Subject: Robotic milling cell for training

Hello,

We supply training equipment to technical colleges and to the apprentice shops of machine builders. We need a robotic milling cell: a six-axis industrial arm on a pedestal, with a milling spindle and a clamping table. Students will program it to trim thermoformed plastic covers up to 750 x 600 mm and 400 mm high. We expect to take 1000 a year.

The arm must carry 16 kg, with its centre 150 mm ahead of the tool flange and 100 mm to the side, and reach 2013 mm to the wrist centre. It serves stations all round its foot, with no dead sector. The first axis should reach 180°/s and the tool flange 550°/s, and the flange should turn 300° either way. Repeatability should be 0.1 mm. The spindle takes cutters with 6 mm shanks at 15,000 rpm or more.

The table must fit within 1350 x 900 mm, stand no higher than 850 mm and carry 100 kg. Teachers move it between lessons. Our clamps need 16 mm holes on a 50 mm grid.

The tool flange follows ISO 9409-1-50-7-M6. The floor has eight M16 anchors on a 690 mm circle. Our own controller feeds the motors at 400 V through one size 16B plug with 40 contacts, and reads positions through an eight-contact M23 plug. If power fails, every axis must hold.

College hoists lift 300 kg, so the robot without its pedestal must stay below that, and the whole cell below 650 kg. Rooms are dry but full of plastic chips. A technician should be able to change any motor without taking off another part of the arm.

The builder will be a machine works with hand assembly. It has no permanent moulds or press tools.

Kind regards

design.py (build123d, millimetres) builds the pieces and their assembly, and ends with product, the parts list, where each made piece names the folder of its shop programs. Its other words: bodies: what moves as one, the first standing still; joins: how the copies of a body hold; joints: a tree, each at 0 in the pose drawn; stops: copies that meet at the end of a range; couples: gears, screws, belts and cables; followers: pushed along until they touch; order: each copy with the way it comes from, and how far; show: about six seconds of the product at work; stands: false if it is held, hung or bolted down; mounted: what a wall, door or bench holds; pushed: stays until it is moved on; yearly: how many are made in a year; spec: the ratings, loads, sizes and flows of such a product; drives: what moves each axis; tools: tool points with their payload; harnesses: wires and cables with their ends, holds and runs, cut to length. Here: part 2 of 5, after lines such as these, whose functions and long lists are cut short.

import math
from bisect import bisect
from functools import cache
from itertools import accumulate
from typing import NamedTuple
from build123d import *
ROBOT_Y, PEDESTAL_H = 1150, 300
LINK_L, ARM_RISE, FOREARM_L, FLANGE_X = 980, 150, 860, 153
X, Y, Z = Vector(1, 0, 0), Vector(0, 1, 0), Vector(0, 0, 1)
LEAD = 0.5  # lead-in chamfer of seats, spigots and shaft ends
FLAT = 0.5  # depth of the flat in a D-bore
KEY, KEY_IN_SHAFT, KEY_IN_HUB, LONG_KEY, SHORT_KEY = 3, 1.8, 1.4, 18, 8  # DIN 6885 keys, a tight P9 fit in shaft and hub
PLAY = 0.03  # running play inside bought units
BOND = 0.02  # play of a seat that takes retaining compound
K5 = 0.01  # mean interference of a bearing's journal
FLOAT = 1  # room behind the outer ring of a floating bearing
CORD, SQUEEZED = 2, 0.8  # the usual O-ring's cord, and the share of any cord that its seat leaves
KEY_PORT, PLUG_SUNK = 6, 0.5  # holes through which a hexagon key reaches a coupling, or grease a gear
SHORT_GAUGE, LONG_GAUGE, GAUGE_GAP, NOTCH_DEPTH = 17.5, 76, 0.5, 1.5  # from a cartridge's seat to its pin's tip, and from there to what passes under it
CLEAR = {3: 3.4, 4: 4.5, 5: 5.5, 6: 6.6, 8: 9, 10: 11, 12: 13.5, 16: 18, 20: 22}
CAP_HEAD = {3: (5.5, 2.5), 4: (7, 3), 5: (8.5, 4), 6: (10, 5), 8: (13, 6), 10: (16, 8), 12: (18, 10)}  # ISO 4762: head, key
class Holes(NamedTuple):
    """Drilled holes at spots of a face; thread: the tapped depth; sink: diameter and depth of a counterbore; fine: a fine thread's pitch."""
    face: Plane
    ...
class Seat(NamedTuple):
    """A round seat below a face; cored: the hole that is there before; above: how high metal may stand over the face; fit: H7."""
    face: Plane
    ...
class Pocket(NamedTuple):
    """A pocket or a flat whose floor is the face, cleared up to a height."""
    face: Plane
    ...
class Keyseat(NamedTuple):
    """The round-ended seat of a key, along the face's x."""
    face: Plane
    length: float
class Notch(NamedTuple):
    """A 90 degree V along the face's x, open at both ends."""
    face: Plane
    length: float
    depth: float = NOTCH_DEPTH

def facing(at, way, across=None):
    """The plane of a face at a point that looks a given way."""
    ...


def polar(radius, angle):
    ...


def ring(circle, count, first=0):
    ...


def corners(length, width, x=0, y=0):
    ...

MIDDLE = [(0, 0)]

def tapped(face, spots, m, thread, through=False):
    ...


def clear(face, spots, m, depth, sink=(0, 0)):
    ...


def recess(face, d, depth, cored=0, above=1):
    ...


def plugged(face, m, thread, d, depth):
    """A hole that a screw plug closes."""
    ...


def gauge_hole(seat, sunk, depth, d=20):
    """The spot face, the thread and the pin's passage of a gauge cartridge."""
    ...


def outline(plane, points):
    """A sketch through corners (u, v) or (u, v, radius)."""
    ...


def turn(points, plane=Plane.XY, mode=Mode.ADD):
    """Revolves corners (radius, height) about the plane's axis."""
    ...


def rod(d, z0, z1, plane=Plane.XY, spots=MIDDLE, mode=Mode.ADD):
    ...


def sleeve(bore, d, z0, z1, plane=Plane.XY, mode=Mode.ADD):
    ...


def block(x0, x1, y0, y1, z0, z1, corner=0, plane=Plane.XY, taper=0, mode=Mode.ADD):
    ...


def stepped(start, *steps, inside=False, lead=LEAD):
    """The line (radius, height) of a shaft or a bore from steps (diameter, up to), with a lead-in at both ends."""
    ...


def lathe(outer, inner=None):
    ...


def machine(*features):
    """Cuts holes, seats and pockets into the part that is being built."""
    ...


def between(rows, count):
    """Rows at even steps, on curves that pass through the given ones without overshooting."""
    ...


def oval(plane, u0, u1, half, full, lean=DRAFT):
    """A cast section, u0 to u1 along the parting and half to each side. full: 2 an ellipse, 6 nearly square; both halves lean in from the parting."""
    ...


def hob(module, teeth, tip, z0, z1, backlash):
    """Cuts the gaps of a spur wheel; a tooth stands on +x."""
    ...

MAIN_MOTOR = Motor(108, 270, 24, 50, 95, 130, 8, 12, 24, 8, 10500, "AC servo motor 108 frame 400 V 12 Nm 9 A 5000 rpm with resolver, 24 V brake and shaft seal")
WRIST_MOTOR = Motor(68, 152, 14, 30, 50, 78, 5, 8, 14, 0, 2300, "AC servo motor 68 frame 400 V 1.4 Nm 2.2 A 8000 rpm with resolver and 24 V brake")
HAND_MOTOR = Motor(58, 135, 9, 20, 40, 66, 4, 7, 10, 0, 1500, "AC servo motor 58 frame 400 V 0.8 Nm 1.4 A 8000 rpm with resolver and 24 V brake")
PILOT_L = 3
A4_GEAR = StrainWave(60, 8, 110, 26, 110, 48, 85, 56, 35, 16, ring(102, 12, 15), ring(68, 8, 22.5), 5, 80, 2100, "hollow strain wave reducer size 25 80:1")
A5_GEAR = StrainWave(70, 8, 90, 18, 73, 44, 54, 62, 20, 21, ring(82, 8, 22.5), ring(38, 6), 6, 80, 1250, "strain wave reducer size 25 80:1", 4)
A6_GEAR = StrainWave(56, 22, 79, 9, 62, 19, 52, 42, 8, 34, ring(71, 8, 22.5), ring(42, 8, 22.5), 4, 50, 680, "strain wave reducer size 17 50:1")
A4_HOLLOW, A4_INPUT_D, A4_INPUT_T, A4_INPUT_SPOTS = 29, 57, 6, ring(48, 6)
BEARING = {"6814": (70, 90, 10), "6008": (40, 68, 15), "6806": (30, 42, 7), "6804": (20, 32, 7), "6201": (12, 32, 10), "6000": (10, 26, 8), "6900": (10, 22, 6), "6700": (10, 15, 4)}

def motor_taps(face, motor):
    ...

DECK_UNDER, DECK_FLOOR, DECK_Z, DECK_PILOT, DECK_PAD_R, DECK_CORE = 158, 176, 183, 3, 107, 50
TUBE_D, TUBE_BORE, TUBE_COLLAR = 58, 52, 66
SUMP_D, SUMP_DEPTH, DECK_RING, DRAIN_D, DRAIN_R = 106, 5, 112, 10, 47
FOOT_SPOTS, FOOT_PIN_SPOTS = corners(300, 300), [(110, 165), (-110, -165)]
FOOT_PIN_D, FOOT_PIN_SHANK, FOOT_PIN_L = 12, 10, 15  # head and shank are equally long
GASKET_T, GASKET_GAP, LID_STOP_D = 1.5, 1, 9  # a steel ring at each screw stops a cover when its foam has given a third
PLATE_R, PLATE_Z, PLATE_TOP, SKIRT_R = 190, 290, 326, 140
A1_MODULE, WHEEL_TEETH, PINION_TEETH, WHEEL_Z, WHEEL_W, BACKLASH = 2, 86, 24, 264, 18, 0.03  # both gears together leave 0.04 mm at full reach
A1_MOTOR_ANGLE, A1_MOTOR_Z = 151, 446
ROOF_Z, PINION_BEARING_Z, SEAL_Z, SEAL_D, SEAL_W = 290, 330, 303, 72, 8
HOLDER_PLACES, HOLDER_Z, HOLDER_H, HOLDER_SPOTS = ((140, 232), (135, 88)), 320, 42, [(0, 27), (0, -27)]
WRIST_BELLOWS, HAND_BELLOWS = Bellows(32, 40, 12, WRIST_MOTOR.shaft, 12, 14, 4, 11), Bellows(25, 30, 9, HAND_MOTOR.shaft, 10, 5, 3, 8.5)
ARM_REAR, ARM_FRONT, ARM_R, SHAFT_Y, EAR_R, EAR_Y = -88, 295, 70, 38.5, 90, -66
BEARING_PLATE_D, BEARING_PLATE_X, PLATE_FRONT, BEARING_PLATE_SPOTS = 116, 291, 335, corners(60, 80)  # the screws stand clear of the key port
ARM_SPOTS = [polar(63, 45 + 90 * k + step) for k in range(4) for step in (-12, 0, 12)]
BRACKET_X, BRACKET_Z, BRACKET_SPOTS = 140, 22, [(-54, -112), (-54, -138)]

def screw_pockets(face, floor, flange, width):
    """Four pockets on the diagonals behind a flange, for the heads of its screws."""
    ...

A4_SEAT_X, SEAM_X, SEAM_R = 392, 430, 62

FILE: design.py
A4_L, A4_WEB, A4_WEB_T, A4_RIB, A4_RIB_T = SEAM_X - ARM_FRONT, A4_SEAT_X - ARM_FRONT, 9.5, PLATE_FRONT - ARM_FRONT, 11
A4_OUTER = [(ARM_R - 1, 0), (ARM_R, 1), (ARM_R, 30), (SEAM_R, A4_L - 1), (SEAM_R - 1, A4_L)]
A4_INNER = stepped(0, (BEARING_PLATE_D, A4_RIB), (90, A4_WEB), (A4_GEAR.d, A4_L), inside=True)
BELT_ROOM = [(40, A4_RIB + A4_RIB_T), (57, A4_RIB + A4_RIB_T, 2), (57, A4_WEB - A4_WEB_T, 2), (40, A4_WEB - A4_WEB_T)]  # cored
A4_CASE_TAPS = tapped(Plane.XY.offset(A4_WEB), A4_GEAR.case_spots, 4, A4_WEB_T, through=True)
A4_RIB_TAPS = tapped(facing((0, 0, A4_RIB), -Z), BEARING_PLATE_SPOTS, 4, A4_RIB_T, through=True)
A4_CUTS = [tapped(facing((0, 0, 0), -Z), ARM_SPOTS, 5, 11), A4_CASE_TAPS,
           Pocket(facing((0, 0, A4_RIB + A4_RIB_T + 3), -Z), 113, 40, 18, A4_RIB_T + 3)]  # lets the belts and their small pulleys through the rib
# One port lies over the A6 coupling's clamp screw, and one over each belt
PORT_ANGLE = 104
WRIST_PORTS = [facing(Vector(radius, offset, x - ARM_FRONT).rotate(Axis.Z, angle), Vector(*polar(1, angle)), Z) for radius, offset, x, angle in (
    (ARM_R, HAND_BELLOWS.offset, BEARING_PLATE_X + HAND_BELLOWS.port, PORT_ANGLE), (68, 0, 360, 145), (68.5, 0, 352, -35))]
COUPLING_PORT = WRIST_PORTS[0]
A4_GAUGE_X = 422.5
A4_GAUGE = facing((0, -A4_GEAR.output / 2 - GAUGE_GAP - SHORT_GAUGE, A4_GAUGE_X - ARM_FRONT), -Y)
A4_GAUGE_CUTS, WRIST_PORT_TAPS = [recess(A4_GAUGE.offset(4), 20, 4), tapped(A4_GAUGE, MIDDLE, 8, 6, through=True)], [tapped(port, MIDDLE, 8, 13, through=True) for port in WRIST_PORTS]


def make_a4_housing():
    with BuildPart() as housing:
        lathe(A4_OUTER, A4_INNER)
        turn(BELT_ROOM, mode=Mode.SUBTRACT)
        machine(*A4_CUTS, A4_RIB_TAPS, *A4_GAUGE_CUTS, *WRIST_PORT_TAPS)
    return housing.part


FOREARM_X, HEAD_X, BULGE_R, HEAD_PILOT, FOREARM_BORE = SEAM_X + 1.5, -172, 59, 90, 80
FOREARM_END = FOREARM_L + HEAD_X - FOREARM_X
FOREARM_SEAT = A4_SEAT_X + A4_GEAR.length - FOREARM_X
FOREARM_SKIN = [(61, 0), (57, 50), (52, 110), (48.5, 170), (49.5, 205), (56, 238), (BULGE_R, FOREARM_END)]
HEAD_SPOTS = [polar(52, 45 + 90 * k + step) for k in range(4) for step in (-13, 0, 13)]
FOREARM_FLANGE_T, FOREARM_WEB = 11, 12
FOREARM_NOSE = Plane.XY.offset(FOREARM_END)
FOREARM_POCKETS = screw_pockets(FOREARM_NOSE, 46, FOREARM_FLANGE_T, 44)
FOREARM_HOLES = clear(FOREARM_NOSE, HEAD_SPOTS, 5, FOREARM_FLANGE_T)
FOREARM_WEB_HOLES = clear(facing((0, 0, FOREARM_SEAT), -Z), A4_GEAR.output_spots, 5, FOREARM_WEB)
FOREARM_SPIGOT = [(BULGE_R, FOREARM_END), (HEAD_PILOT / 2 - 0.02, FOREARM_END), (HEAD_PILOT / 2 - 0.02, FOREARM_END + 3.5), (HEAD_PILOT / 2 - 0.52, FOREARM_END + 4)]
FOREARM_RECESS = [(A4_GEAR.output / 2 + LEAD, 0), (A4_GEAR.output / 2, LEAD), (A4_GEAR.output / 2, FOREARM_SEAT), (22, FOREARM_SEAT)]
FOREARM_ROOM = [(22, FOREARM_SEAT + FOREARM_WEB), (51, FOREARM_SEAT + FOREARM_WEB, 6), (FOREARM_BORE / 2, 170, 100)]


def forearm_skin(front, room, rear):
    """Revolves the forearm's outer line, closed by the lines of its front end, its room and its rear end."""
    with BuildSketch(Plane.XZ) as section:
        with BuildLine():
            Spline(*FOREARM_SKIN)
            Polyline(FOREARM_SKIN[-1], *front, *[p[:2] for p in room], *rear, FOREARM_SKIN[0])
        make_face()
        for r, z, radius in (p for p in room if len(p) > 2):
            fillet(section.vertices().sort_by_distance((r, z, 0))[0], radius)
    revolve(section.sketch, Axis.Z)


def make_forearm():
    with BuildPart() as forearm:
        forearm_skin([*FOREARM_SPIGOT[1:], (FOREARM_BORE / 2, FOREARM_END + 4)], FOREARM_ROOM[::-1], FOREARM_RECESS[::-1])
        machine(*FOREARM_POCKETS, FOREARM_HOLES, FOREARM_WEB_HOLES)
    return forearm.part


# ---------------------------------------------------------------- Wrist head, about the wrist centre
BARREL_R, BARREL_Y0, BARREL_Y1, MITRE_ROOM_Y, TUBE_BEARING_X = 50, -34, 40, -24, -45
FUNNEL_D, BARREL_CORE = 80, (64, 30)
# Along, right, left, half height, fullness
NECK_ROWS = [(HEAD_X, -59.3, 59.3, BULGE_R, 2.04), (-156, -59, 59, 58.5, 2.04), (-140, -52, 53, 50, 2.1), (-120, -40, 43, 35, 2.3), (-100, -33, 38, 26, 2.7), (-75, -31, 36, 23, 3), (-50, -31, 36, 23, 3), (-28, -31, 36, 25, 3)]
RIB_START, RIB_D, RIB_L, RIB_SLOPE = (-156, 49, 0), 18, 80, 18  # the rib down the neck, on the cap's side
HEAD_FACE = facing((HEAD_X, 0, 0), -X)
A5_SEAT, TRUNNION_SIDE = facing((0, BARREL_Y1, 0), Y), facing((0, BARREL_Y0, 0), -Y)
A5_CASE_TAPS = tapped(A5_SEAT, A5_GEAR.case_spots, 4, 9)
HEAD_PORTS = [facing(side * BARREL_R, side) for side in (Z, -Z)]  # to fill and drain the mitre gears' fluid grease
HEAD_PORT_CUTS = [cut for port in HEAD_PORTS for cut in plugged(port, 8, 11, KEY_PORT, 17)]
HEAD_CUTS = [Seat(A5_SEAT, A5_GEAR.pilot, BARREL_Y1 - MITRE_ROOM_Y, 28), A5_CASE_TAPS,
             Seat(TRUNNION_SIDE, BEARING["6806"][1], 7, 28), Seat(TRUNNION_SIDE.offset(-7), 37, 4, 28, 0, fit=False),
             Seat(HEAD_FACE, HEAD_PILOT, 5, 76), Seat(HEAD_FACE.offset(-58), BEARING["6804"][1] + BOND, TUBE_BEARING_X + 7 - HEAD_X - 58, lead=0, above=3), recess(facing((TUBE_BEARING_X + 7, 0, 0), -X), 28, 8),
             tapped(HEAD_FACE, HEAD_SPOTS, 5, 11)]


@cache
def head_casting():
    with BuildPart() as head:
        loft([oval(Plane.YZ.offset(x), *row, 1.5) for x, *row in between(NECK_ROWS, 16)])
        turn([(0, BARREL_Y0), (BARREL_R, BARREL_Y0), (BARREL_R, BARREL_Y1), (0, BARREL_Y1)], facing((0, 0, 0), Y))
        fillet(head.edges(Select.NEW), 2.5)
        rod(RIB_D, 0, RIB_L, facing(RIB_START, X.rotate(Axis.Z, -RIB_SLOPE), -Y.rotate(Axis.Z, -RIB_SLOPE)))
    return head.part


@cache
def head_rooms():
    """The cored funnel behind the flange and the cored barrel."""
    with BuildPart() as funnel:
        turn([(0, 0), (FUNNEL_D / 2, 0), (FUNNEL_D / 2, -18, 20), (18, -57, 4), (0, -60)], HEAD_FACE)
    with BuildPart() as barrel:
        wide, narrow = (d / 2 for d in BARREL_CORE)
        turn([(0, BARREL_Y0), (narrow, BARREL_Y0), (narrow, MITRE_ROOM_Y + 3), (wide, MITRE_ROOM_Y + 3, 3), (wide, BARREL_Y1), (0, BARREL_Y1)], facing((0, 0, 0), Y))
    return funnel.part, barrel.part


def make_wrist_head():
    with BuildPart() as head:
        add(head_casting())
        add(list(head_rooms()), mode=Mode.SUBTRACT)
        machine(*HEAD_CUTS, *HEAD_PORT_CUTS)
    return head.part


# ---------------------------------------------------------------- Swivel housing, about the wrist centre
CHEEK_R, CHEEK_Y, FORK_GAP, SWIVEL_FRONT = 55, 88, 1.5, 122
BELT_SPAN, BELT_FLOOR_Y, RIM_Y, COVER_H, COVER_WALL, RIM_W = 77.2, -46, -66, 19, 5, 11
GASKET_STOP_D, A6_CASE_R, A6_PAD_T = 6, 38, 5
TRUNNION_D, TRUNNION_SPOTS = 30, ring(42, 4, 45)
CAP_SPOTS = ring(99, 8, 22.5)
COVER_SPOTS = [polar(48.5, 180), *[(u, side * v) for side in (1, -1) for u, v in (polar(48.5, 122), (28, 47.6), (84, 45.6), (115, 20))]]
SLIDE_X, SLIDE_T, SLIDE_SPOTS, ADJUSTER_Z = BELT_SPAN / 2, 6, [(0, -26), (0, -3)], 49.5
CHEEK = facing((0, CHEEK_Y, 0), Y)
A6_SEAT = facing((SWIVEL_FRONT, 0, 0), X)
RIM, BELT_FLOOR = facing((0, RIM_Y, 0), -Y), facing((0, BELT_FLOOR_Y, 0), -Y)
TRUNNION_SEATS = [facing((x, BELT_FLOOR_Y, 0), -Y) for x in (0, BELT_SPAN)]
SLIDE = facing((SLIDE_X, BELT_FLOOR_Y, 0), -Y)
ADJUSTER = facing((SLIDE_X, BELT_FLOOR_Y - SLIDE_T / 2, ADJUSTER_Z), Z)
A5_GAUGE = facing((0, 53, -A5_GEAR.d / 2 - GAUGE_GAP - SHORT_GAUGE), -Z)
SWIVEL_PORTS = [facing(X * BELT_SPAN + side * A6_CASE_R, side) for side in (Z, -Z)]  # for the last mitre pair's fluid grease
CHEEK_TAPS, RIM_TAPS = tapped(CHEEK, CAP_SPOTS, 4, 10), tapped(RIM, COVER_SPOTS, 4, 10)
A6_CASE_TAPS = tapped(A6_SEAT, A6_GEAR.case_spots, 4, 8.5)
TRUNNION_TAPS = [tapped(seat, TRUNNION_SPOTS, 4, 9.5) if seat.origin.X else tapped(seat, TRUNNION_SPOTS, 4, 10.5, through=True) for seat in TRUNNION_SEATS]
SLIDE_TAPS = tapped(SLIDE, SLIDE_SPOTS, 3, 10.5, through=True)
SWIVEL_CUTS = [Seat(CHEEK, A5_GEAR.d + 1, CHEEK_Y - BARREL_Y1, 82), CHEEK_TAPS,
               Seat(TRUNNION_SEATS[0], TRUNNION_D, 12), Seat(TRUNNION_SEATS[1], TRUNNION_D, 15 - BELT_FLOOR_Y), *TRUNNION_TAPS, SLIDE_TAPS, RIM_TAPS,
               Seat(A6_SEAT, A6_GEAR.pilot, A6_GEAR.pilot_l + 1, 50), recess(A6_SEAT.offset(-A6_GEAR.pilot_l - 1), 29, 20), A6_CASE_TAPS,
               recess(ADJUSTER.offset(5), 12, 5), tapped(ADJUSTER, MIDDLE, 4, 7.5, through=True), *gauge_hole(A5_GAUGE, 2, SHORT_GAUGE + 1, 22),
               *[cut for port in SWIVEL_PORTS for cut in plugged(port, 8, 11, KEY_PORT, 25)]]


def belt_case(plane, inset=0):
    """The outline of the belt case: round about A5, square at the flange end."""
    with BuildSketch(plane) as case:
        with BuildLine():
            back = CenterArc((0, 0), CHEEK_R - inset, 88, 184)
            half = (back @ 0).Y - (SWIVEL_FRONT - inset - (back @ 0).X) * math.tan(math.radians(2))
            Polyline(back @ 1, (SWIVEL_FRONT - inset, -half), (SWIVEL_FRONT - inset, half), back @ 0)
        make_face()
        fillet(case.vertices().group_by(Axis.X)[-1], 22 - inset)
    return case.sketch


@cache
def swivel_casting():
    lean = math.tan(math.radians(1.5)) * 60
    gap0, gap1 = BARREL_Y0 - FORK_GAP, BARREL_Y1 + FORK_GAP
    with BuildPart() as swivel:
        extrude(belt_case(RIM), RIM_Y - CHEEK_Y)
        with BuildPart(mode=Mode.INTERSECT):
            extrude(outline(Plane.XY, [(-70, -80), (SWIVEL_FRONT + 2, -80), (SWIVEL_FRONT + 2, CHEEK_Y + 2, 50), (-70, CHEEK_Y + 2)]), 60, both=True, taper=1.5)
        for side in (1, -1):  # the scoops in both flanks
            scoop = [(30, -36, 6), (108, -36, 8), (108, 75, 34), (30, 75, 6)]
            extrude(outline(facing((0, 0, side * 60), -Z * side), [(u, -side * v, r) for u, v, r in scoop]), 40, taper=5, mode=Mode.SUBTRACT)
        turn([(0, BARREL_Y1), (CHEEK_R - 2, BARREL_Y1), (CHEEK_R - 2, 80), (0, 80)], facing((0, 0, 0), Y, -X))
        turn([(0, 50), (22, 50), (A6_CASE_R, 68, 12), (A6_CASE_R, 112), (0, 112)], facing((0, 0, 0), X))
        rod(A6_GEAR.d, -A6_PAD_T, 0, A6_SEAT)  # the reducer's flange lies on this pad all round
        turn([(0, -14), (9.5, -14), (8.5, 2), (0, 2)], A5_GAUGE)
        turn([(0, -40), (29, -40), (26, 0), (0, 0)], facing((BELT_SPAN, 0, 0), Y))
        with BuildPart(mode=Mode.SUBTRACT):  # the fork's gap, with room for the neck at both ends of the swing
            extrude(outline(Plane.YZ.offset(-60), [(gap0, 0), (gap0 - lean, -60), (gap1 + lean, -60), (gap1, 0), (gap1 + lean, 60), (gap0 - lean, 60)]), 150)
            extrude(outline(Plane.XZ, [(-60, -60), (84, -60), (54, -24, 10), (53, 0), (54, 24, 10), (84, 60), (-60, 60)]), 60, both=True, mode=Mode.INTERSECT)
    return swivel.part


def make_swivel_housing():
    with BuildPart() as swivel:
        add(swivel_casting())
        extrude(belt_case(RIM, RIM_W), RIM_Y - BELT_FLOOR_Y, mode=Mode.SUBTRACT)
        machine(*SWIVEL_CUTS)
    return swivel.part


COVER_HOLES = clear(Plane.XY.offset(COVER_WALL), COVER_SPOTS, 4, COVER_WALL)
COVER_NOTCHES = [Pocket(facing(Vector(*spot, COVER_WALL) + Vector(polar(5.5, angle)), Z, Vector(polar(1, angle))), 19, 8, 3.9, COVER_H - COVER_WALL)
                 for spot, angle in zip(COVER_SPOTS, (180, 122, 90, 90, 0, -122, -90, -90, 0))]


@cache
def cover_casting():
    with BuildPart() as cover:
        extrude(belt_case(Plane.XY), COVER_H, taper=8)
        fillet(cover.edges().group_by(Axis.Z)[-1], 7)
    return cover.part


def cover_room():
    with BuildPart() as room:
        extrude(belt_case(Plane.XY, RIM_W + 1.5), COVER_H - COVER_WALL, taper=8)
        fillet(room.edges().group_by(Axis.Z)[-1], 3)
    return room.part


def make_belt_cover():
    with BuildPart() as cover:
        add(cover_casting())
        add(cover_room(), mode=Mode.SUBTRACT)
        machine(*COVER_NOTCHES, COVER_HOLES)
    return cover.part


def make_cover_gasket():
    with BuildPart() as gasket:
        extrude(belt_case(Plane.XY), GASKET_T)
        extrude(belt_case(Plane.XY, RIM_W), GASKET_T, mode=Mode.SUBTRACT)
        rod(GASKET_STOP_D, 0, GASKET_T, spots=COVER_SPOTS, mode=Mode.SUBTRACT)
    return gasket.part


# The cap carries the A5 torque from the reducer's output into the cheek
CAP_PILOT = 3  # its recess centres it, and with it the swivel housing, on the output
CAP_SPIGOT, CAP_RIM, CAP_H = BARREL_Y1 + A5_GEAR.length - CAP_PILOT - CHEEK_Y, 6, 26
CAP_RECESS = Seat(facing((0, 0, CAP_SPIGOT), -Z), A5_GEAR.output, CAP_PILOT)
CAP_OUTER = [(44.98, CAP_SPIGOT), (45.48, CAP_SPIGOT + LEAD), (45.48, 0), (54.5, 0), (54.5, CAP_RIM - 1), (53.5, CAP_RIM), (45, CAP_RIM), (43, CAP_H, 6)]
CAP_RIM_HOLES = clear(Plane.XY.offset(CAP_RIM), CAP_SPOTS, 4, CAP_RIM)
CAP_HUB_HOLES = clear(Plane.XY.offset(CAP_H), A5_GEAR.output_spots, 6, CAP_H - CAP_SPIGOT, (11, 8))


def make_a5_cap():
    with BuildPart() as cap:
        lathe(CAP_OUTER)
        machine(CAP_RECESS, CAP_RIM_HOLES, CAP_HUB_HOLES)
    return cap.part


# ---------------------------------------------------------------- A1 gears and cable tube
TUBE_OUTER = stepped(-18, (TUBE_D + 0.09, 0), (TUBE_COLLAR, SUMP_DEPTH - 0.5), (TUBE_D, PLATE_TOP + 2 + SUMP_DEPTH - DECK_Z))  # the oil drains over the collar
TUBE_INNER = stepped(-18, (TUBE_BORE, TUBE_OUTER[-1][1]), inside=True, lead=1.5)


def make_cable_tube():
    with BuildPart() as tube:
        lathe(TUBE_OUTER, TUBE_INNER)
    return tube.part


WHEEL_BORE, WHEEL_WEB, WHEEL_SPOTS = 76, 8, ring(94, 6)
WHEEL_OUTER = stepped(0, (A1_MODULE * (WHEEL_TEETH + 2), WHEEL_W))
WHEEL_INNER = stepped(0, (WHEEL_BORE, WHEEL_WEB), (146, WHEEL_W), inside=True)
WHEEL_HOLES = clear(Plane.XY.offset(WHEEL_WEB), WHEEL_SPOTS, 6, WHEEL_WEB)


def make_a1_wheel():
    with BuildPart() as wheel:
        lathe(WHEEL_OUTER, WHEEL_INNER)
        hob(A1_MODULE, WHEEL_TEETH, WHEEL_OUTER[1][0], 0, WHEEL_W, BACKLASH)
        machine(WHEEL_HOLES)
    return wheel.part


PINION_Z, PINION_W, SOCKET_D, SOCKET_L = WHEEL_Z - 2, WHEEL_W + 4, 39, 44
PINION_L, PINION_SEAT = A1_MOTOR_Z - 8 - PINION_Z, PINION_BEARING_Z - PINION_Z
PINION_OUTER = stepped(0, (A1_MODULE * (PINION_TEETH + 2), PINION_W), (42.5, PINION_SEAT), (BEARING["6008"][0], PINION_SEAT + 16), (SOCKET_D, PINION_L))
PINION_SOCKET = Holes(Plane.XY.offset(PINION_L), MIDDLE, MAIN_MOTOR.shaft, SOCKET_L, reamed=True)
PINION_SLOT = Pocket(facing((10, 0, PINION_L - 16), X, Z), 48, MAIN_MOTOR.key + 0.04, 3.5, 11)


def set_screw_hole(z, hub, shaft, m=4, side=X):
    return tapped(facing(side * (hub / 2) + Z * z, side), MIDDLE, m, (hub - shaft) / 2 + 1, through=True)


PINION_TAP = set_screw_hole(PINION_L - 20, SOCKET_D, MAIN_MOTOR.shaft, 8, -X)


def make_a1_pinion_shaft():
    with BuildPart() as shaft:
        lathe(PINION_OUTER)
        hob(A1_MODULE, PINION_TEETH, PINION_OUTER[1][0], 0, PINION_W, BACKLASH)
        machine(PINION_SOCKET, PINION_SLOT, PINION_TAP)
    return shaft.part


# ---------------------------------------------------------------- Wrist drive in the arm
# The bearing plate is part of the wrist, and its rear end centres the wrist in the arm.
# Each connecting shaft runs in an eccentric bush, which goes in from behind with its pulley on. Turned by its slot, it moves the pulley 1 mm either way; two washers clamp it.
BUSH_D, BUSH_NOSE_D, BUSH_BODY, BUSH_L, BUSH_SUNK, BUSH_THROW, BUSH_SLOT = 34, 32, 38, 48, 1, 1, 2
BEARING_PLATE_L, BUSH_X = PLATE_FRONT - BEARING_PLATE_X, BEARING_PLATE_X + BUSH_SUNK
TUBE_JOURNAL, TUBE_SEAT, TUBE_BEARING_W = BEARING["6804"]
SHAFT_JOURNAL, SHAFT_SEAT, SHAFT_BEARING_W = BEARING["6000"]
BEARING_PLATE_OUTER = stepped(0, (BEARING_PLATE_D - 0.08, BEARING_PLATE_L))
BEARING_PLATE_INNER = stepped(0, (HAND_MOTOR.pilot, PILOT_L + 1), (29, BEARING_PLATE_L - TUBE_BEARING_W - FLOAT), (TUBE_SEAT, BEARING_PLATE_L), inside=True)
PLATE_BACK = facing((0, 0, 0), -Z)
BEARING_PLATE_HOLES = clear(PLATE_BACK, BEARING_PLATE_SPOTS, 4, BEARING_PLATE_L, (7.5, BEARING_PLATE_L - 12))
HAND_MOTOR_TAPS = motor_taps(PLATE_BACK, HAND_MOTOR)
BUSH_SEATS = [facing((side * SHAFT_Y, -side * BUSH_THROW, 0), -Z) for side in (-1, 1)]
BUSH_TAPS = tapped(PLATE_BACK, [(side * 42, side * (BUSH_THROW + v)) for side in (-1, 1) for v in (-20.5, 20.5)], 4, 13)._replace(sink=(12.5, BUSH_SUNK + 0.3))
BEARING_PLATE_CUTS = [*[cut for seat in BUSH_SEATS for cut in (Seat(seat, BUSH_D, BUSH_SUNK + BUSH_BODY), recess(seat.offset(-BUSH_SUNK - BUSH_BODY), BUSH_NOSE_D + 0.5, 6))],
                      BEARING_PLATE_HOLES, HAND_MOTOR_TAPS, BUSH_TAPS]
BEARING_PLATE_PORT = Holes(COUPLING_PORT.offset(BEARING_PLATE_D / 2 - ARM_R), [(ARM_FRONT - BEARING_PLATE_X, 0)], KEY_PORT, 50, through=True)
BUSH_LINES = stepped(0, (BUSH_D - 0.02, BUSH_BODY), (BUSH_NOSE_D, BUSH_L), lead=0.3), stepped(0, (20, BUSH_L), inside=True)
BUSH_BEARING_Z = (BUSH_SLOT, BUSH_L - SHAFT_BEARING_W)
BUSH_CUTS = [Pocket(facing((0, 0, BUSH_SLOT), -Z), BUSH_D + 10, 6, 2.5, BUSH_SLOT),
             Seat(facing((0, BUSH_THROW, 0), -Z), SHAFT_SEAT, BUSH_SLOT + SHAFT_BEARING_W, 18), Seat(facing((0, BUSH_THROW, BUSH_L), Z), SHAFT_SEAT, SHAFT_BEARING_W, 18)]


def make_bearing_plate():
    with BuildPart() as plate:
        lathe(BEARING_PLATE_OUTER, BEARING_PLATE_INNER)
        machine(*BEARING_PLATE_CUTS, BEARING_PLATE_PORT)
    return plate.part


def make_eccentric_bush():
    with BuildPart() as bush:
        lathe(*BUSH_LINES)
        machine(*BUSH_CUTS)
    return bush.part


def flat(d, z0, z1):
    """The flat on a shaft, on its +x side."""
    return Pocket(facing((d / 2 - FLAT, 0, (z0 + z1) / 2), X, Z), z1 - z0, 20, 4, 2)


def keyseat(d, z, length):
    """The seat of a key in a shaft, on its +x side."""
    return Keyseat(facing((d / 2, 0, z), X, Z), length)


def keyway(bore, z0, z1):
    block(0, bore / 2 + KEY_IN_HUB, -KEY / 2, KEY / 2, z0, z1, mode=Mode.SUBTRACT)


TEETH_W, SHIM_T, A5_BELT_X, A4_BELT_X, A6_BELT_Y = 12, 1, 342, 357, 69.5
SHAFT_X, SHAFT_END = ARM_REAR + WRIST_MOTOR.shaft_l + 10, A4_BELT_X + TEETH_W
SHAFT_OUTER = stepped(0, (WRIST_BELLOWS.shaft, BUSH_X + BUSH_SLOT - SHAFT_X), (SHAFT_JOURNAL + K5, SHAFT_END - SHAFT_X))
SHAFT_KEYSEAT = keyseat(SHAFT_JOURNAL, A5_BELT_X + TEETH_W - SHAFT_X, LONG_KEY)


def make_connecting_shaft():
    with BuildPart() as shaft:
        lathe(SHAFT_OUTER)
        machine(SHAFT_KEYSEAT)
    return shaft.part


# Ground Zerol mitre gears in fluid grease: module, teeth, face width, bore, front and back face from the apex, hub
LARGE_MITRE, SMALL_MITRE = (1.5, 28, 6, TUBE_JOURNAL, 18.5, 31, 30), (1.25, 20, 4.5, 8, 10.5, 17.5, 15)
MITRE_BACKLASH = 0.025  # of each gear; the two pairs of A6 leave 0.04 mm at the cutter
LARGE_MITRE_TAP, MITRE_KEY_Z = set_screw_hole(27.5, LARGE_MITRE[6], LARGE_MITRE[3]), 26.5
MITRE_END = SMALL_MITRE[4] + 0.3  # a shaft ends just inside its small mitre gear, so that the end screw clamps the gear
TUBE_X, INNER_X = PLATE_FRONT - TUBE_BEARING_W, BEARING_PLATE_X + HAND_MOTOR.shaft_l + 4
TUBE_L, INNER_L = FOREARM_L - LARGE_MITRE[4] - TUBE_X, FOREARM_L - MITRE_END - INNER_X
A5_TUBE_D, A5_TUBE_BORE, PULLEY_SEAT, INNER_D = 22, 14, 21, 12  # on simple supports 455 mm apart the A6 shaft whirls at 7000 rpm; it runs at 5400 at most
INNER_JOURNAL, INNER_SEAT, INNER_BEARING_W = BEARING["6700"]
INNER_BEARING_X = (383, TUBE_X + TUBE_L - INNER_BEARING_W)  # the rear bearing floats; the front one is bonded against its shoulder, and sets the mitre gear's depth
A5_TUBE_OUTER = stepped(0, (TUBE_JOURNAL + K5, TUBE_BEARING_W), (PULLEY_SEAT + 0.04, A5_BELT_X + TEETH_W + 1 - TUBE_X), (A5_TUBE_D, FOREARM_L + TUBE_BEARING_X - TUBE_X), (TUBE_JOURNAL, TUBE_L))
INNER_SEAT_Z = INNER_BEARING_X[0] - FLOAT - TUBE_X
A5_TUBE_INNER = [(INNER_SEAT / 2 + 0.4, 0), (INNER_SEAT / 2 + 0.1, 0.3), (INNER_SEAT / 2 + 0.1, INNER_SEAT_Z - 1),
                 *stepped(INNER_SEAT_Z, (INNER_SEAT, INNER_SEAT_Z + INNER_BEARING_W + 2 * FLOAT), (A5_TUBE_BORE, TUBE_L - INNER_BEARING_W), (INNER_SEAT + BOND, TUBE_L), inside=True, lead=0.3)[1:]]
A5_TUBE_KEYSEATS = [keyseat(PULLEY_SEAT, A5_BELT_X + TEETH_W / 2 - TUBE_X, SHORT_KEY), keyseat(TUBE_JOURNAL, FOREARM_L - MITRE_KEY_Z - TUBE_X, SHORT_KEY)]
INNER_OUTER = stepped(0, *[(d, x - INNER_X) for d, x in (
    (INNER_JOURNAL, INNER_BEARING_X[0] + INNER_BEARING_W), (11.2, INNER_BEARING_X[0] + INNER_BEARING_W + 2), (INNER_D, INNER_BEARING_X[1] - 2), (11.2, INNER_BEARING_X[1]),
    (INNER_JOURNAL, INNER_BEARING_X[1] + INNER_BEARING_W - 0.2), (SMALL_MITRE[3], FOREARM_L - MITRE_END))])
INNER_FLAT = flat(SMALL_MITRE[3], INNER_L - 7, INNER_L + 4)
INNER_TAP = tapped(Plane.XY.offset(INNER_L), MIDDLE, 3, 6)
TUBE_SPACER_L = -TUBE_BEARING_X - TUBE_BEARING_W - LARGE_MITRE[5]
TUBE_SPACER_LINES = stepped(0, (23.5, TUBE_SPACER_L), lead=0.3), stepped(0, (TUBE_JOURNAL + 0.1, TUBE_SPACER_L), inside=True, lead=0.3)


def make_tube_spacer():
    with BuildPart() as spacer:
        lathe(*TUBE_SPACER_LINES)
    return spacer.part


def make_a5_tube():
    with BuildPart() as tube:
        lathe(A5_TUBE_OUTER, A5_TUBE_INNER)
        machine(*A5_TUBE_KEYSEATS)
    return tube.part


def make_a6_shaft():
    with BuildPart() as shaft:
        lathe(INNER_OUTER)
        machine(INNER_FLAT, INNER_TAP)
    return shaft.part


class Wheel(NamedTuple):
    """An HTD 5M pulley: teeth from z = 0, steps (diameter, length) outward from the teeth."""
    teeth: int
    bore: float
    below: tuple
    above: tuple = ()

    @property
    def tip(self):
        return round(5 * self.teeth / math.pi - 1.14, 2)

    @property
    def lines(self):
        start, steps = -sum(length for _, length in self.below), [*self.below[::-1], (self.tip, TEETH_W), *self.above]
        ends = [start + z for z in accumulate(length for _, length in steps)]
        return stepped(start, *zip((d for d, _ in steps), ends), lead=0.3), stepped(start, (self.bore, ends[-1]), inside=True, lead=0.3)


# The two pulleys of a belt have a flange each, on opposite sides. Keys carry the torque; a hub's set screw stands on its key.
BELT_W, BELT_T, GROOVE_W, GROOVE_DEPTH, HUB_D, A4_PULLEY_FLANGE = 9, 1.2, 3.2, 2.15, 20, 6
BELT_GUIDE_D, BELT_GUIDE_T = 39, 1  # of the two large pulleys; on the A4 pulley it keeps the bolting flange off the motor pulley's end
HUB_TAP = set_screw_hole(-5, HUB_D, SHAFT_JOURNAL)
A4_MOTOR_PULLEY = Wheel(18, SHAFT_JOURNAL, ((30, 1), (HUB_D, A4_BELT_X - A5_BELT_X)))
A4_PULLEY = Wheel(23, A5_TUBE_D + 2, (), ((BELT_GUIDE_D, BELT_GUIDE_T), (A4_INPUT_D, A4_PULLEY_FLANGE), (A4_HOLLOW - 0.02, 2)))
A4_PULLEY_HOLES = clear(facing((0, 0, TEETH_W + BELT_GUIDE_T), -Z), A4_INPUT_SPOTS, 3, A4_PULLEY_FLANGE, (6.5, 3))
MOTOR_PULLEY = Wheel(18, SHAFT_JOURNAL, ((HUB_D, 9),), ((30, 1),))
A5_PULLEY = Wheel(23, PULLEY_SEAT, (), ((BELT_GUIDE_D, BELT_GUIDE_T),))
REAR_PULLEY = Wheel(24, 10, ((41, 1), (HUB_D, 8)), ((HUB_D, 4.5),))
FRONT_PULLEY = Wheel(24, 10, ((HUB_D, 9),), ((41, 1), (HUB_D, 3.5)))


def pulley(sizes, *holes, keyed=True):
    outer, inner = sizes.lines
    with BuildPart() as piece:
        lathe(outer, inner)
        with BuildSketch(), PolarLocations(sizes.tip / 2, sizes.teeth):
            SlotOverall(2 * GROOVE_DEPTH, GROOVE_W)
        extrude(amount=TEETH_W, mode=Mode.SUBTRACT)
        if keyed:
            keyway(sizes.bore, outer[0][1], outer[-1][1])
        machine(*holes)
    return piece.part


def make_a4_motor_pulley():
    return pulley(A4_MOTOR_PULLEY, HUB_TAP)


def make_a4_pulley():
    return pulley(A4_PULLEY, A4_PULLEY_HOLES, keyed=False)


def make_motor_pulley():
    return pulley(MOTOR_PULLEY, HUB_TAP)


def make_a5_pulley():
    return pulley(A5_PULLEY)


def make_rear_pulley():
    return pulley(REAR_PULLEY, HUB_TAP)


def make_front_pulley():
    return pulley(FRONT_PULLEY, HUB_TAP)


def washer(bore, d, t):
    with BuildPart() as piece:
        sleeve(bore, d, 0, t)
    return piece.part


# ---------------------------------------------------------------- A6 drive in the swivel housing
TRUNNION_L, TRUNNION_T = MITRE_ROOM_Y - BELT_FLOOR_Y, 6
TRUNNION_OUTER = stepped(-TRUNNION_L, (TRUNNION_D, 0), (52, TRUNNION_T))
TRUNNION_INNER = stepped(-TRUNNION_L, (BEARING["6900"][1], BEARING["6900"][2] - TRUNNION_L), (19, 0), (BEARING["6900"][1], TRUNNION_T), inside=True)
TRUNNION_HOLES = clear(Plane.XY.offset(TRUNNION_T), TRUNNION_SPOTS, 4, TRUNNION_T)
CROSS_OUTER = stepped(MITRE_END, (8, SMALL_MITRE[5] + SHIM_T), (13, -MITRE_ROOM_Y), (10, A6_BELT_Y + 9))  # the shim behind the mitre gear is picked to set the backlash
CROSS_FLAT, CROSS_KEYSEAT = flat(8, SMALL_MITRE[4] - 4, SMALL_MITRE[5] - 0.2), keyseat(10, A6_BELT_Y - 1.5, LONG_KEY)
CROSS_TAP = tapped(facing((0, 0, MITRE_END), -Z), MIDDLE, 3, 6)


def make_trunnion():
    with BuildPart() as trunnion:
        lathe(TRUNNION_OUTER, TRUNNION_INNER)
        machine(TRUNNION_HOLES)
    return trunnion.part


def make_cross_shaft():
    with BuildPart() as shaft:
        lathe(CROSS_OUTER)
        machine(CROSS_FLAT, CROSS_KEYSEAT, CROSS_TAP)
    return shaft.part


# The roller has the 32 mm that a 5M belt asks for on its back. It presses the belt in by 14 mm; its travel of 2 each way takes up belts of 278.5 to 281.5 mm
BELT_DIP, SLIDE_TRAVEL, SLIDE_END, SLIDE_L = 14, 2, 37, 72
ROLLER_BORE, ROLLER_D, ROLLER_L = BEARING["6201"]
ROLLER_AT, ROLLER_Z, ROLLER_SCREW = (0, round(REAR_PULLEY.tip / 2 + BELT_T + ROLLER_D / 2 - BELT_DIP, 1)), 12.5, 5
ROLLER_SPACER_OUTER = stepped(SLIDE_T, (16, ROLLER_Z), (ROLLER_BORE - 0.01, ROLLER_Z + ROLLER_L - 0.2), lead=0.3)
ROLLER_SPACER_HOLE = clear(Plane.XY.offset(ROLLER_Z + ROLLER_L), MIDDLE, ROLLER_SCREW, ROLLER_Z + ROLLER_L - SLIDE_T)


def make_roller_spacer():
    with BuildPart() as spacer:
        lathe(ROLLER_SPACER_OUTER)
        machine(ROLLER_SPACER_HOLE)
    return spacer.part


def make_tension_slide():
    with BuildPart() as slide:
        with BuildSketch():
            with Locations((0, SLIDE_END - SLIDE_L / 2)):
                RectangleRounded(16, SLIDE_L, 2)
            with Locations(*SLIDE_SPOTS):
                SlotOverall(4.4 + 2 * SLIDE_TRAVEL, 4.4, rotation=90, mode=Mode.SUBTRACT)
            with Locations(ROLLER_AT):
                Circle(ROLLER_SCREW / 2, mode=Mode.SUBTRACT)
        extrude(amount=SLIDE_T)
    return slide.part

# ---------------------------------------------------------------- Tool flange, ISO 9409-1-50-7-M6
TOOL_T, TOOL_D, TOOL_SPOTS = FLANGE_X - SWIVEL_FRONT - A6_GEAR.length, 63, ring(50, 8, 90)
LINE_DEPTH = 0.4  # of the two lines by which A6 is mastered
TOOL_OUTER = stepped(-TOOL_T, (TOOL_D - 0.02, 0))
TOOL_INNER = stepped(-TOOL_T, (20, -8), (31.5, 0), inside=True)
TOOL_HOLES = clear(Plane.XY, A6_GEAR.output_spots, 4, TOOL_T, (7.5, 5))
TOOL_CUTS = [TOOL_HOLES, tapped(Plane.XY, TOOL_SPOTS[1:], 6, TOOL_T, through=True), Holes(Plane.XY, TOOL_SPOTS[:1], 6, 7, reamed=True),
             Notch(facing((0, TOOL_D / 2, -TOOL_T / 2), Y, Z), TOOL_T + 2, LINE_DEPTH)]


def make_tool_flange():
    with BuildPart() as flange:
        lathe(TOOL_OUTER, TOOL_INNER)
        machine(*TOOL_CUTS)
    return flange.part


# ---------------------------------------------------------------- Spindle bracket
SPINDLE_W, SPINDLE_L, FAN_L, CUTTER_END, CUTTER_L = 74, 195, 26, 266, 60
MOUNT_H, MOUNT_RECESS, MOUNT_BACK, MOUNT_HEEL, MOUNT_TOE, MOUNT_CHAMFER = 56, 4, 42, -88, -142, 20
SPINDLE_SPOTS = corners(110, 63, -65, 0)
MOUNT_UNDER = facing((0, 0, -MOUNT_RECESS), -Z)
MOUNT_FLANGE_HOLES = clear(Plane.XY.offset(MOUNT_H), TOOL_SPOTS[1::2], 6, MOUNT_H, (11, MOUNT_H - 20))
MOUNT_TAPS = tapped(Plane.XY.offset(MOUNT_H), SPINDLE_SPOTS, 5, 13)
MOUNT_EDGES = [Pocket(facing((MOUNT_TOE - 12, 0, MOUNT_H - 8), Z), 24, 110, 10, 9),
               *[Pocket(facing(Vector(MOUNT_BACK - MOUNT_CHAMFER / 2, side * (SPINDLE_W - MOUNT_CHAMFER) / 2, 26) - up + Vector(polar(12, side * 45)), up, Vector(1, side)), 24, 60, 11, 31)
                 for side in (1, -1) for up in (Z, -Z)]]
MOUNT_CUTS = [Seat(MOUNT_UNDER, TOOL_D, MOUNT_RECESS), MOUNT_TAPS, Holes(MOUNT_UNDER.offset(-MOUNT_RECESS), [(0, -TOOL_SPOTS[0][1])], 6, 11, reamed=True), MOUNT_FLANGE_HOLES, *MOUNT_EDGES]


def make_spindle_bracket():
    with BuildPart() as bracket:
        extrude(outline(Plane.XZ, [(MOUNT_BACK, -MOUNT_RECESS), (MOUNT_HEEL, -MOUNT_RECESS), (MOUNT_HEEL - MOUNT_H - MOUNT_RECESS, MOUNT_H), (MOUNT_BACK, MOUNT_H)]), SPINDLE_W / 2, both=True)
        machine(*MOUNT_CUTS)
    return bracket.part


# ---------------------------------------------------------------- Cable bracket under the arm
ANGLE_T, ANGLE_W, ANGLE_FOOT, ANGLE_LEG, ANGLE_HOLDER_Y = 4, 76, 44, 82, 68
ANGLE_TAPS = tapped(facing((0, ANGLE_HOLDER_Y, ANGLE_T), Z, Y), HOLDER_SPOTS, 6, ANGLE_T, through=True)
TOOL_SOCKET_TAP = Holes(Plane.XY.offset(ANGLE_T), [(22, 40)], 16, ANGLE_T, ANGLE_T, through=True, fine=1.5)
ANGLE_SPOTS = [(-v - BRACKET_X, -u - BRACKET_Z) for u, v in BRACKET_SPOTS]


def make_cable_bracket():
    with BuildPart() as angle:
        extrude(outline(Plane.YZ, [(0, 0, 2 * ANGLE_T), (ANGLE_LEG, 0), (ANGLE_LEG, ANGLE_T), (ANGLE_T, ANGLE_T, ANGLE_T), (ANGLE_T, ANGLE_FOOT), (0, ANGLE_FOOT)]), ANGLE_W / 2, both=True)
        rod(CLEAR[6], -ANGLE_T, 0, Plane.XZ, ANGLE_SPOTS, Mode.SUBTRACT)
        machine(ANGLE_TAPS, TOOL_SOCKET_TAP)
    return angle.part


# ---------------------------------------------------------------- Pedestal
FLOOR_PLATE, FLOOR_T, ANCHOR_SPOTS = 760, 15, ring(690, 8)
POST_D, POST_WALL, TOP_D, TOP_BORE, TOP_T, GUSSET_T = 406.4, 8, 540, 200, 24.5, 10  # the top is ground flat from 25 after welding
POST_L = PEDESTAL_H - FLOOR_T - TOP_T
TOP_CUTS = [tapped(Plane.XY.offset(TOP_T), FOOT_SPOTS, 20, TOP_T, through=True), Holes(Plane.XY.offset(TOP_T), FOOT_PIN_SPOTS, FOOT_PIN_SHANK, FOOT_PIN_L + 2, reamed=True)]


def make_floor_plate():
    with BuildPart() as plate:
        with BuildSketch():
            RegularPolygon(FLOOR_PLATE / 2, 8, major_radius=False, rotation=22.5)
            Circle(TOP_BORE / 2, mode=Mode.SUBTRACT)
            with Locations(*ANCHOR_SPOTS):
                Circle(CLEAR[16] / 2, mode=Mode.SUBTRACT)
        extrude(amount=FLOOR_T)
    return plate.part


def make_pedestal_tube():
    return washer(POST_D - 2 * POST_WALL, POST_D, POST_L)


def make_gusset():
    with BuildPart() as gusset:
        extrude(outline(Plane.XY, [(12, 0), (95, 0), (55, POST_L), (12, POST_L), (0, POST_L - 12), (0, 12)]), GUSSET_T)
    return gusset.part


def make_pedestal_top():
    with BuildPart() as top:
        sleeve(TOP_BORE, TOP_D, 0, TOP_T)
        machine(*TOP_CUTS)
    return top.part


# ---------------------------------------------------------------- Table, 16 mm hole system
TABLE_L, TABLE_W, TABLE_H, TABLE_T, APRON_H, GRID, TABLE_HOLE = 1200, 800, 740, 10, 90, 50, 16.2
FRAME_L, FRAME_W, LEG, RAIL_H, TUBE_WALL, TUBE_CORNER, CAP_T = 1180, 780, 80, 60, 3, 5, 2
CASTOR_H, CASTOR_PLATE, CASTOR_PLATE_T, CASTOR_PAD_T = 90, 73, 6, 12  # standing on its foot, with the wheel 5 mm off the floor
CASTOR_SPOTS, CASTOR_WHEEL = corners(58, 58), (-42, -60)
CASTOR_TAPS = tapped(facing((0, 0, 0), -Z), CASTOR_SPOTS, 8, CASTOR_PAD_T, through=True)
FRAME_Z = CASTOR_H + CASTOR_PAD_T
LEG_L = TABLE_H - TABLE_T - APRON_H - 2 * RAIL_H - FRAME_Z
RIB_X = (-300, 0, 300)
CLAMP_SPOTS = [(-175, -375, 90), (175, -375, 90), (375, -125, 200), (375, 125, 190), (-375, -175, 0), (-425, 75, 0)]  # x, y, heading
STOP_SPOTS = [(325, -225, 0), (325, -75, 0), (375, 175, 0), (-325, -225, 185), (-325, 25, 180), (-275, -325, 222)]
STOP_T, STOP_BACK, STOP_FRONT = 15, 80, 22


def make_table_top():
    with BuildPart() as top:
        with BuildSketch():
            Rectangle(TABLE_L, TABLE_W)
            with GridLocations(GRID, GRID, TABLE_L // GRID, TABLE_W // GRID):
                Circle(TABLE_HOLE / 2, mode=Mode.SUBTRACT)
        extrude(amount=TABLE_T)
    return top.part


def apron(length, side):
    with BuildPart() as plate:
        with BuildSketch():
            Rectangle(length, APRON_H, align=(Align.CENTER, Align.MIN))
            with Locations((0, GRID - 4)):
                with GridLocations(GRID / 2, GRID, 2 * side // GRID - 3 + 2 * (length == side), 2):
                    Circle(TABLE_HOLE / 2, mode=Mode.SUBTRACT)
                with Locations(*[(way * x, 0) for way in (1, -1) for x in (GRID, side / 2 - GRID)]):
                    Circle(TABLE_HOLE / 2, mode=Mode.SUBTRACT)
        extrude(amount=TABLE_T)
    return plate.part


def make_long_apron():
    return apron(TABLE_L, TABLE_L)


def make_short_apron():
    return apron(TABLE_W - 2 * TABLE_T, TABLE_W)


def make_table_rib():
    with BuildPart() as rib:
        block(TABLE_T - TABLE_W / 2, TABLE_W / 2 - TABLE_T, 0, APRON_H, 0, TABLE_T)
    return rib.part


def hollow_section(width, height, length):
    with BuildPart() as tube:
        with BuildSketch():
            RectangleRounded(width, height, TUBE_CORNER)
            RectangleRounded(width - 2 * TUBE_WALL, height - 2 * TUBE_WALL, TUBE_CORNER - TUBE_WALL, mode=Mode.SUBTRACT)
        extrude(amount=length / 2, both=True)
    return tube.part


def make_table_leg():
    return hollow_section(LEG, LEG, LEG_L)


def make_long_rail():
    return hollow_section(LEG, RAIL_H, FRAME_L)


def make_short_rail():
    return hollow_section(LEG, RAIL_H, FRAME_W - 2 * LEG)


def make_rail_cap():
    with BuildPart() as cap:
        block(1 - LEG / 2, LEG / 2 - 1, 1 - RAIL_H / 2, RAIL_H / 2 - 1, 0, CAP_T, TUBE_CORNER - 1)
    return cap.part


@cache
def make_castor_pad():
    with BuildPart() as pad:
        block(-LEG / 2, LEG / 2, -LEG / 2, LEG / 2, 0, CASTOR_PAD_T)
        machine(CASTOR_TAPS)
    return pad.part


@cache
def make_castor_frame():
    """The plate's upper face at z = 0, the foot screwed down."""
    half = CASTOR_PLATE / 2
    with BuildPart() as frame:
        block(-half, half, -half, half, -CASTOR_PLATE_T, 0, 4)
        rod(44, -22, -CASTOR_PLATE_T)
        block(-50, 16, -16, 16, -33, -20)
        for y in (-16, 12):
            block(-50, -34, y, y + 4, -68, -32)
        rod(8, -16, 16, Plane.XZ, [CASTOR_WHEEL])
        rod(12, -CASTOR_H, -30)
        rod(30, -74, -64)  # the hand wheel of the foot
        rod(40, -CASTOR_H, -82)
        rod(CLEAR[8], -CASTOR_PLATE_T, 0, spots=CASTOR_SPOTS, mode=Mode.SUBTRACT)
    return frame.part


@cache
def make_castor_wheel():
    with BuildPart() as wheel:
        rod(50, -10, 10, Plane.XZ, [CASTOR_WHEEL])
        rod(8, -11, 11, Plane.XZ, [CASTOR_WHEEL], Mode.SUBTRACT)
    return wheel.part


def make_table_stop():
    with BuildPart() as stop:
        with BuildSketch():
            with Locations(((STOP_BACK - STOP_FRONT) / 2, 0)):
                RectangleRounded(STOP_BACK + STOP_FRONT, 40, 4)
                SlotOverall(STOP_BACK + STOP_FRONT - 24, 16.5, mode=Mode.SUBTRACT)
        extrude(amount=STOP_T)
    return stop.part


# ---------------------------------------------------------------- Standard parts
def key_socket(across, top, depth):
    with BuildSketch(Plane.XY.offset(top)) as hexagon:
        RegularPolygon(across / 2, 6, major_radius=False)
    extrude(hexagon.sketch, -depth, mode=Mode.SUBTRACT)


def hexagon(across, z0, z1):
    with BuildSketch(Plane.XY.offset(z0)) as sketch:
        RegularPolygon(across / 2, 6, major_radius=False)
    extrude(sketch.sketch, z1 - z0)


@cache
def cap_screw(m, length):
    head, key = CAP_HEAD[m]
    with BuildPart() as screw:
        lathe(stepped(-length, (m, 0), (head, m), lead=m / 10))
        key_socket(key, m, 0.55 * m)
    return screw.part


@cache
def button_screw(m, length):
    with BuildPart() as screw:
        lathe([(m / 2, -length), (m / 2, 0), (0.875 * m, 0), (0.875 * m, 0.1 * m), (0.68 * m, 0.35 * m), (0.4 * m, 0.55 * m)])
        key_socket(0.6 * m, 0.55 * m, 0.35 * m)
    return screw.part


@cache
def hex_bolt(m, length, across, head):
    with BuildPart() as bolt:
        rod(m, -length, 0)
        hexagon(across, 0, head)
    return bolt.part


@cache
def set_screw(m, length):
    with BuildPart() as screw:
        rod(m, -length, 0)
        key_socket(m / 2, 0, 0.4 * length)
    return screw.part


@cache
def flat_head(m, length, head, height, key):
    """A screw plug or a low-head screw."""
    with BuildPart() as plug:
        lathe(stepped(-length, (m, 0), (head, height)))
        key_socket(key, height, height)
    return plug.part


@cache
def nut(m, across, height):
    with BuildPart() as piece:
        hexagon(across, 0, height)
        rod(m, 0, height, mode=Mode.SUBTRACT)
    return piece.part


@cache
def dowel(d, length):
    with BuildPart() as pin:
        lathe(stepped(0, (d, length)))
    return pin.part


@cache
def inner_ring(size):
    bore, d, width = BEARING[size]
    return washer(bore, bore + 0.36 * (d - bore), width)


@cache
def outer_ring(size):
    bore, d, width = BEARING[size]
    return washer(bore + 0.36 * (d - bore) + 2 * PLAY, d, width)


@cache
def o_ring(bore, cord=CORD):
    with BuildPart() as seal:
        Torus((bore + cord) / 2, cord / 2)
    return seal.part


def make_shaft_seal():
    with BuildPart() as seal:
        turn([(TUBE_D / 2, 1), (TUBE_D / 2 + 2, 1), (TUBE_D / 2 + 2, 6), (SEAL_D / 2 - 2, 6), (SEAL_D / 2 - 2, 0), (SEAL_D / 2, 0), (SEAL_D / 2, SEAL_W), (TUBE_D / 2 + 0.6, SEAL_W), (TUBE_D / 2, 3)])
    return seal.part


@cache
def parallel_key(length):
    with BuildPart() as key:
        with BuildSketch(Plane.XY.offset(-KEY_IN_SHAFT)):
            SlotOverall(length, KEY)
        extrude(amount=KEY)
    return key.part


def locating_pin(lands=0):
    """One with lands bears only on them, along y, and so forgives an error in the holes' distance."""
    with BuildPart() as pin:
        lathe(stepped(-FOOT_PIN_L, (FOOT_PIN_SHANK + 0.02, 0), (FOOT_PIN_D - 0.02, FOOT_PIN_L), lead=1.5))
        for side in (1, -1) * bool(lands):
            extrude(outline(Plane.XY, [(side * lands / 2, 6), (side * 4.5, 0), (side * lands / 2, -6), (side * 7, -6), (side * 7, 6)]), FOOT_PIN_L, dir=Z, mode=Mode.SUBTRACT)
    return pin.part


@cache
def bellows_coupling(b):
    with BuildPart() as coupling:
        fold = (b.length - 2 * b.hub) / 7
        lathe(stepped(0, (b.d, b.hub), *[(b.d - (1 if k % 2 else 7), b.hub + (k + 1) * fold) for k in range(7)], (b.d, b.length)),
              stepped(0, (b.motor, b.hub), (b.d - 9, b.length - b.hub), (b.shaft, b.length), inside=True, lead=1))
        for z in (0, b.length - b.hub):
            block(-0.5, 0.5, 0, b.d, z, z + b.hub, mode=Mode.SUBTRACT)
        for d, x0, x1 in ((b.screw, -b.d, 0), (CLEAR[b.screw], 0, b.screw), (CAP_HEAD[b.screw][0] + 0.5, b.screw, b.d)):
            rod(d, x0, x1, Plane.YZ, b.taps.spots, Mode.SUBTRACT)
    return coupling.part


@cache
def gauge_cartridge(reach, height):
    """Its spring holds the pin back until the probe presses it down."""
    with BuildPart() as gauge:
        lathe([(0.2, -reach), (2, 2 - reach), (2, -5), *stepped(-5, (8, 0), (13, height))])
        hexagon(14, 0, 6)
    return gauge.part


@cache
def make_arm_belt():
    """The belt's back without its teeth, on the tips of the pulleys"""
    angle = math.degrees(math.acos((A5_PULLEY.tip - MOTOR_PULLEY.tip) / 2 / SHAFT_Y))
    with BuildPart() as band:
        for more, mode in ((0.02 + BELT_T, Mode.ADD), (0.02, Mode.SUBTRACT)):
            with BuildSketch():
                with BuildLine():
                    near, far = CenterArc((0, 0), A5_PULLEY.tip / 2 + more, angle, 360 - 2 * angle), CenterArc((SHAFT_Y, 0), MOTOR_PULLEY.tip / 2 + more, -angle, 2 * angle)
                    Line(near @ 1, far @ 0)
                    Line(far @ 1, near @ 0)
                make_face()
            extrude(amount=BELT_W / 2, both=True, mode=mode)
    return band.part


def make_wrist_belt():
    """The belt's back without its teeth, on the tips of the pulleys and under the roller"""
    first, second, roller = Vector(0, 0), Vector(BELT_SPAN, 0), Vector(SLIDE_X, ROLLER_AT[1])
    inside = REAR_PULLEY.tip / 2 + 0.02
    reach = inside + BELT_T + 0.02 + ROLLER_D / 2
    angle = math.degrees(math.atan2(roller.Y, roller.X) + math.acos(reach / roller.length))
    with BuildPart() as band:
        for r, mode in ((inside + BELT_T, Mode.ADD), (inside, Mode.SUBTRACT)):
            with BuildSketch():
                with BuildLine():
                    near, far = CenterArc(first, r, angle, 270 - angle), CenterArc(second, r, -90, 270 - angle)
                    dip = CenterArc(roller, reach - r, angle + 180, 180 - 2 * angle)
                    for start, end in ((near @ 1, far @ 0), (far @ 1, dip @ 1), (dip @ 0, near @ 0)):
                        Line(start, end)
                make_face()
            extrude(amount=BELT_W / 2, both=True, mode=mode)
    return band.part
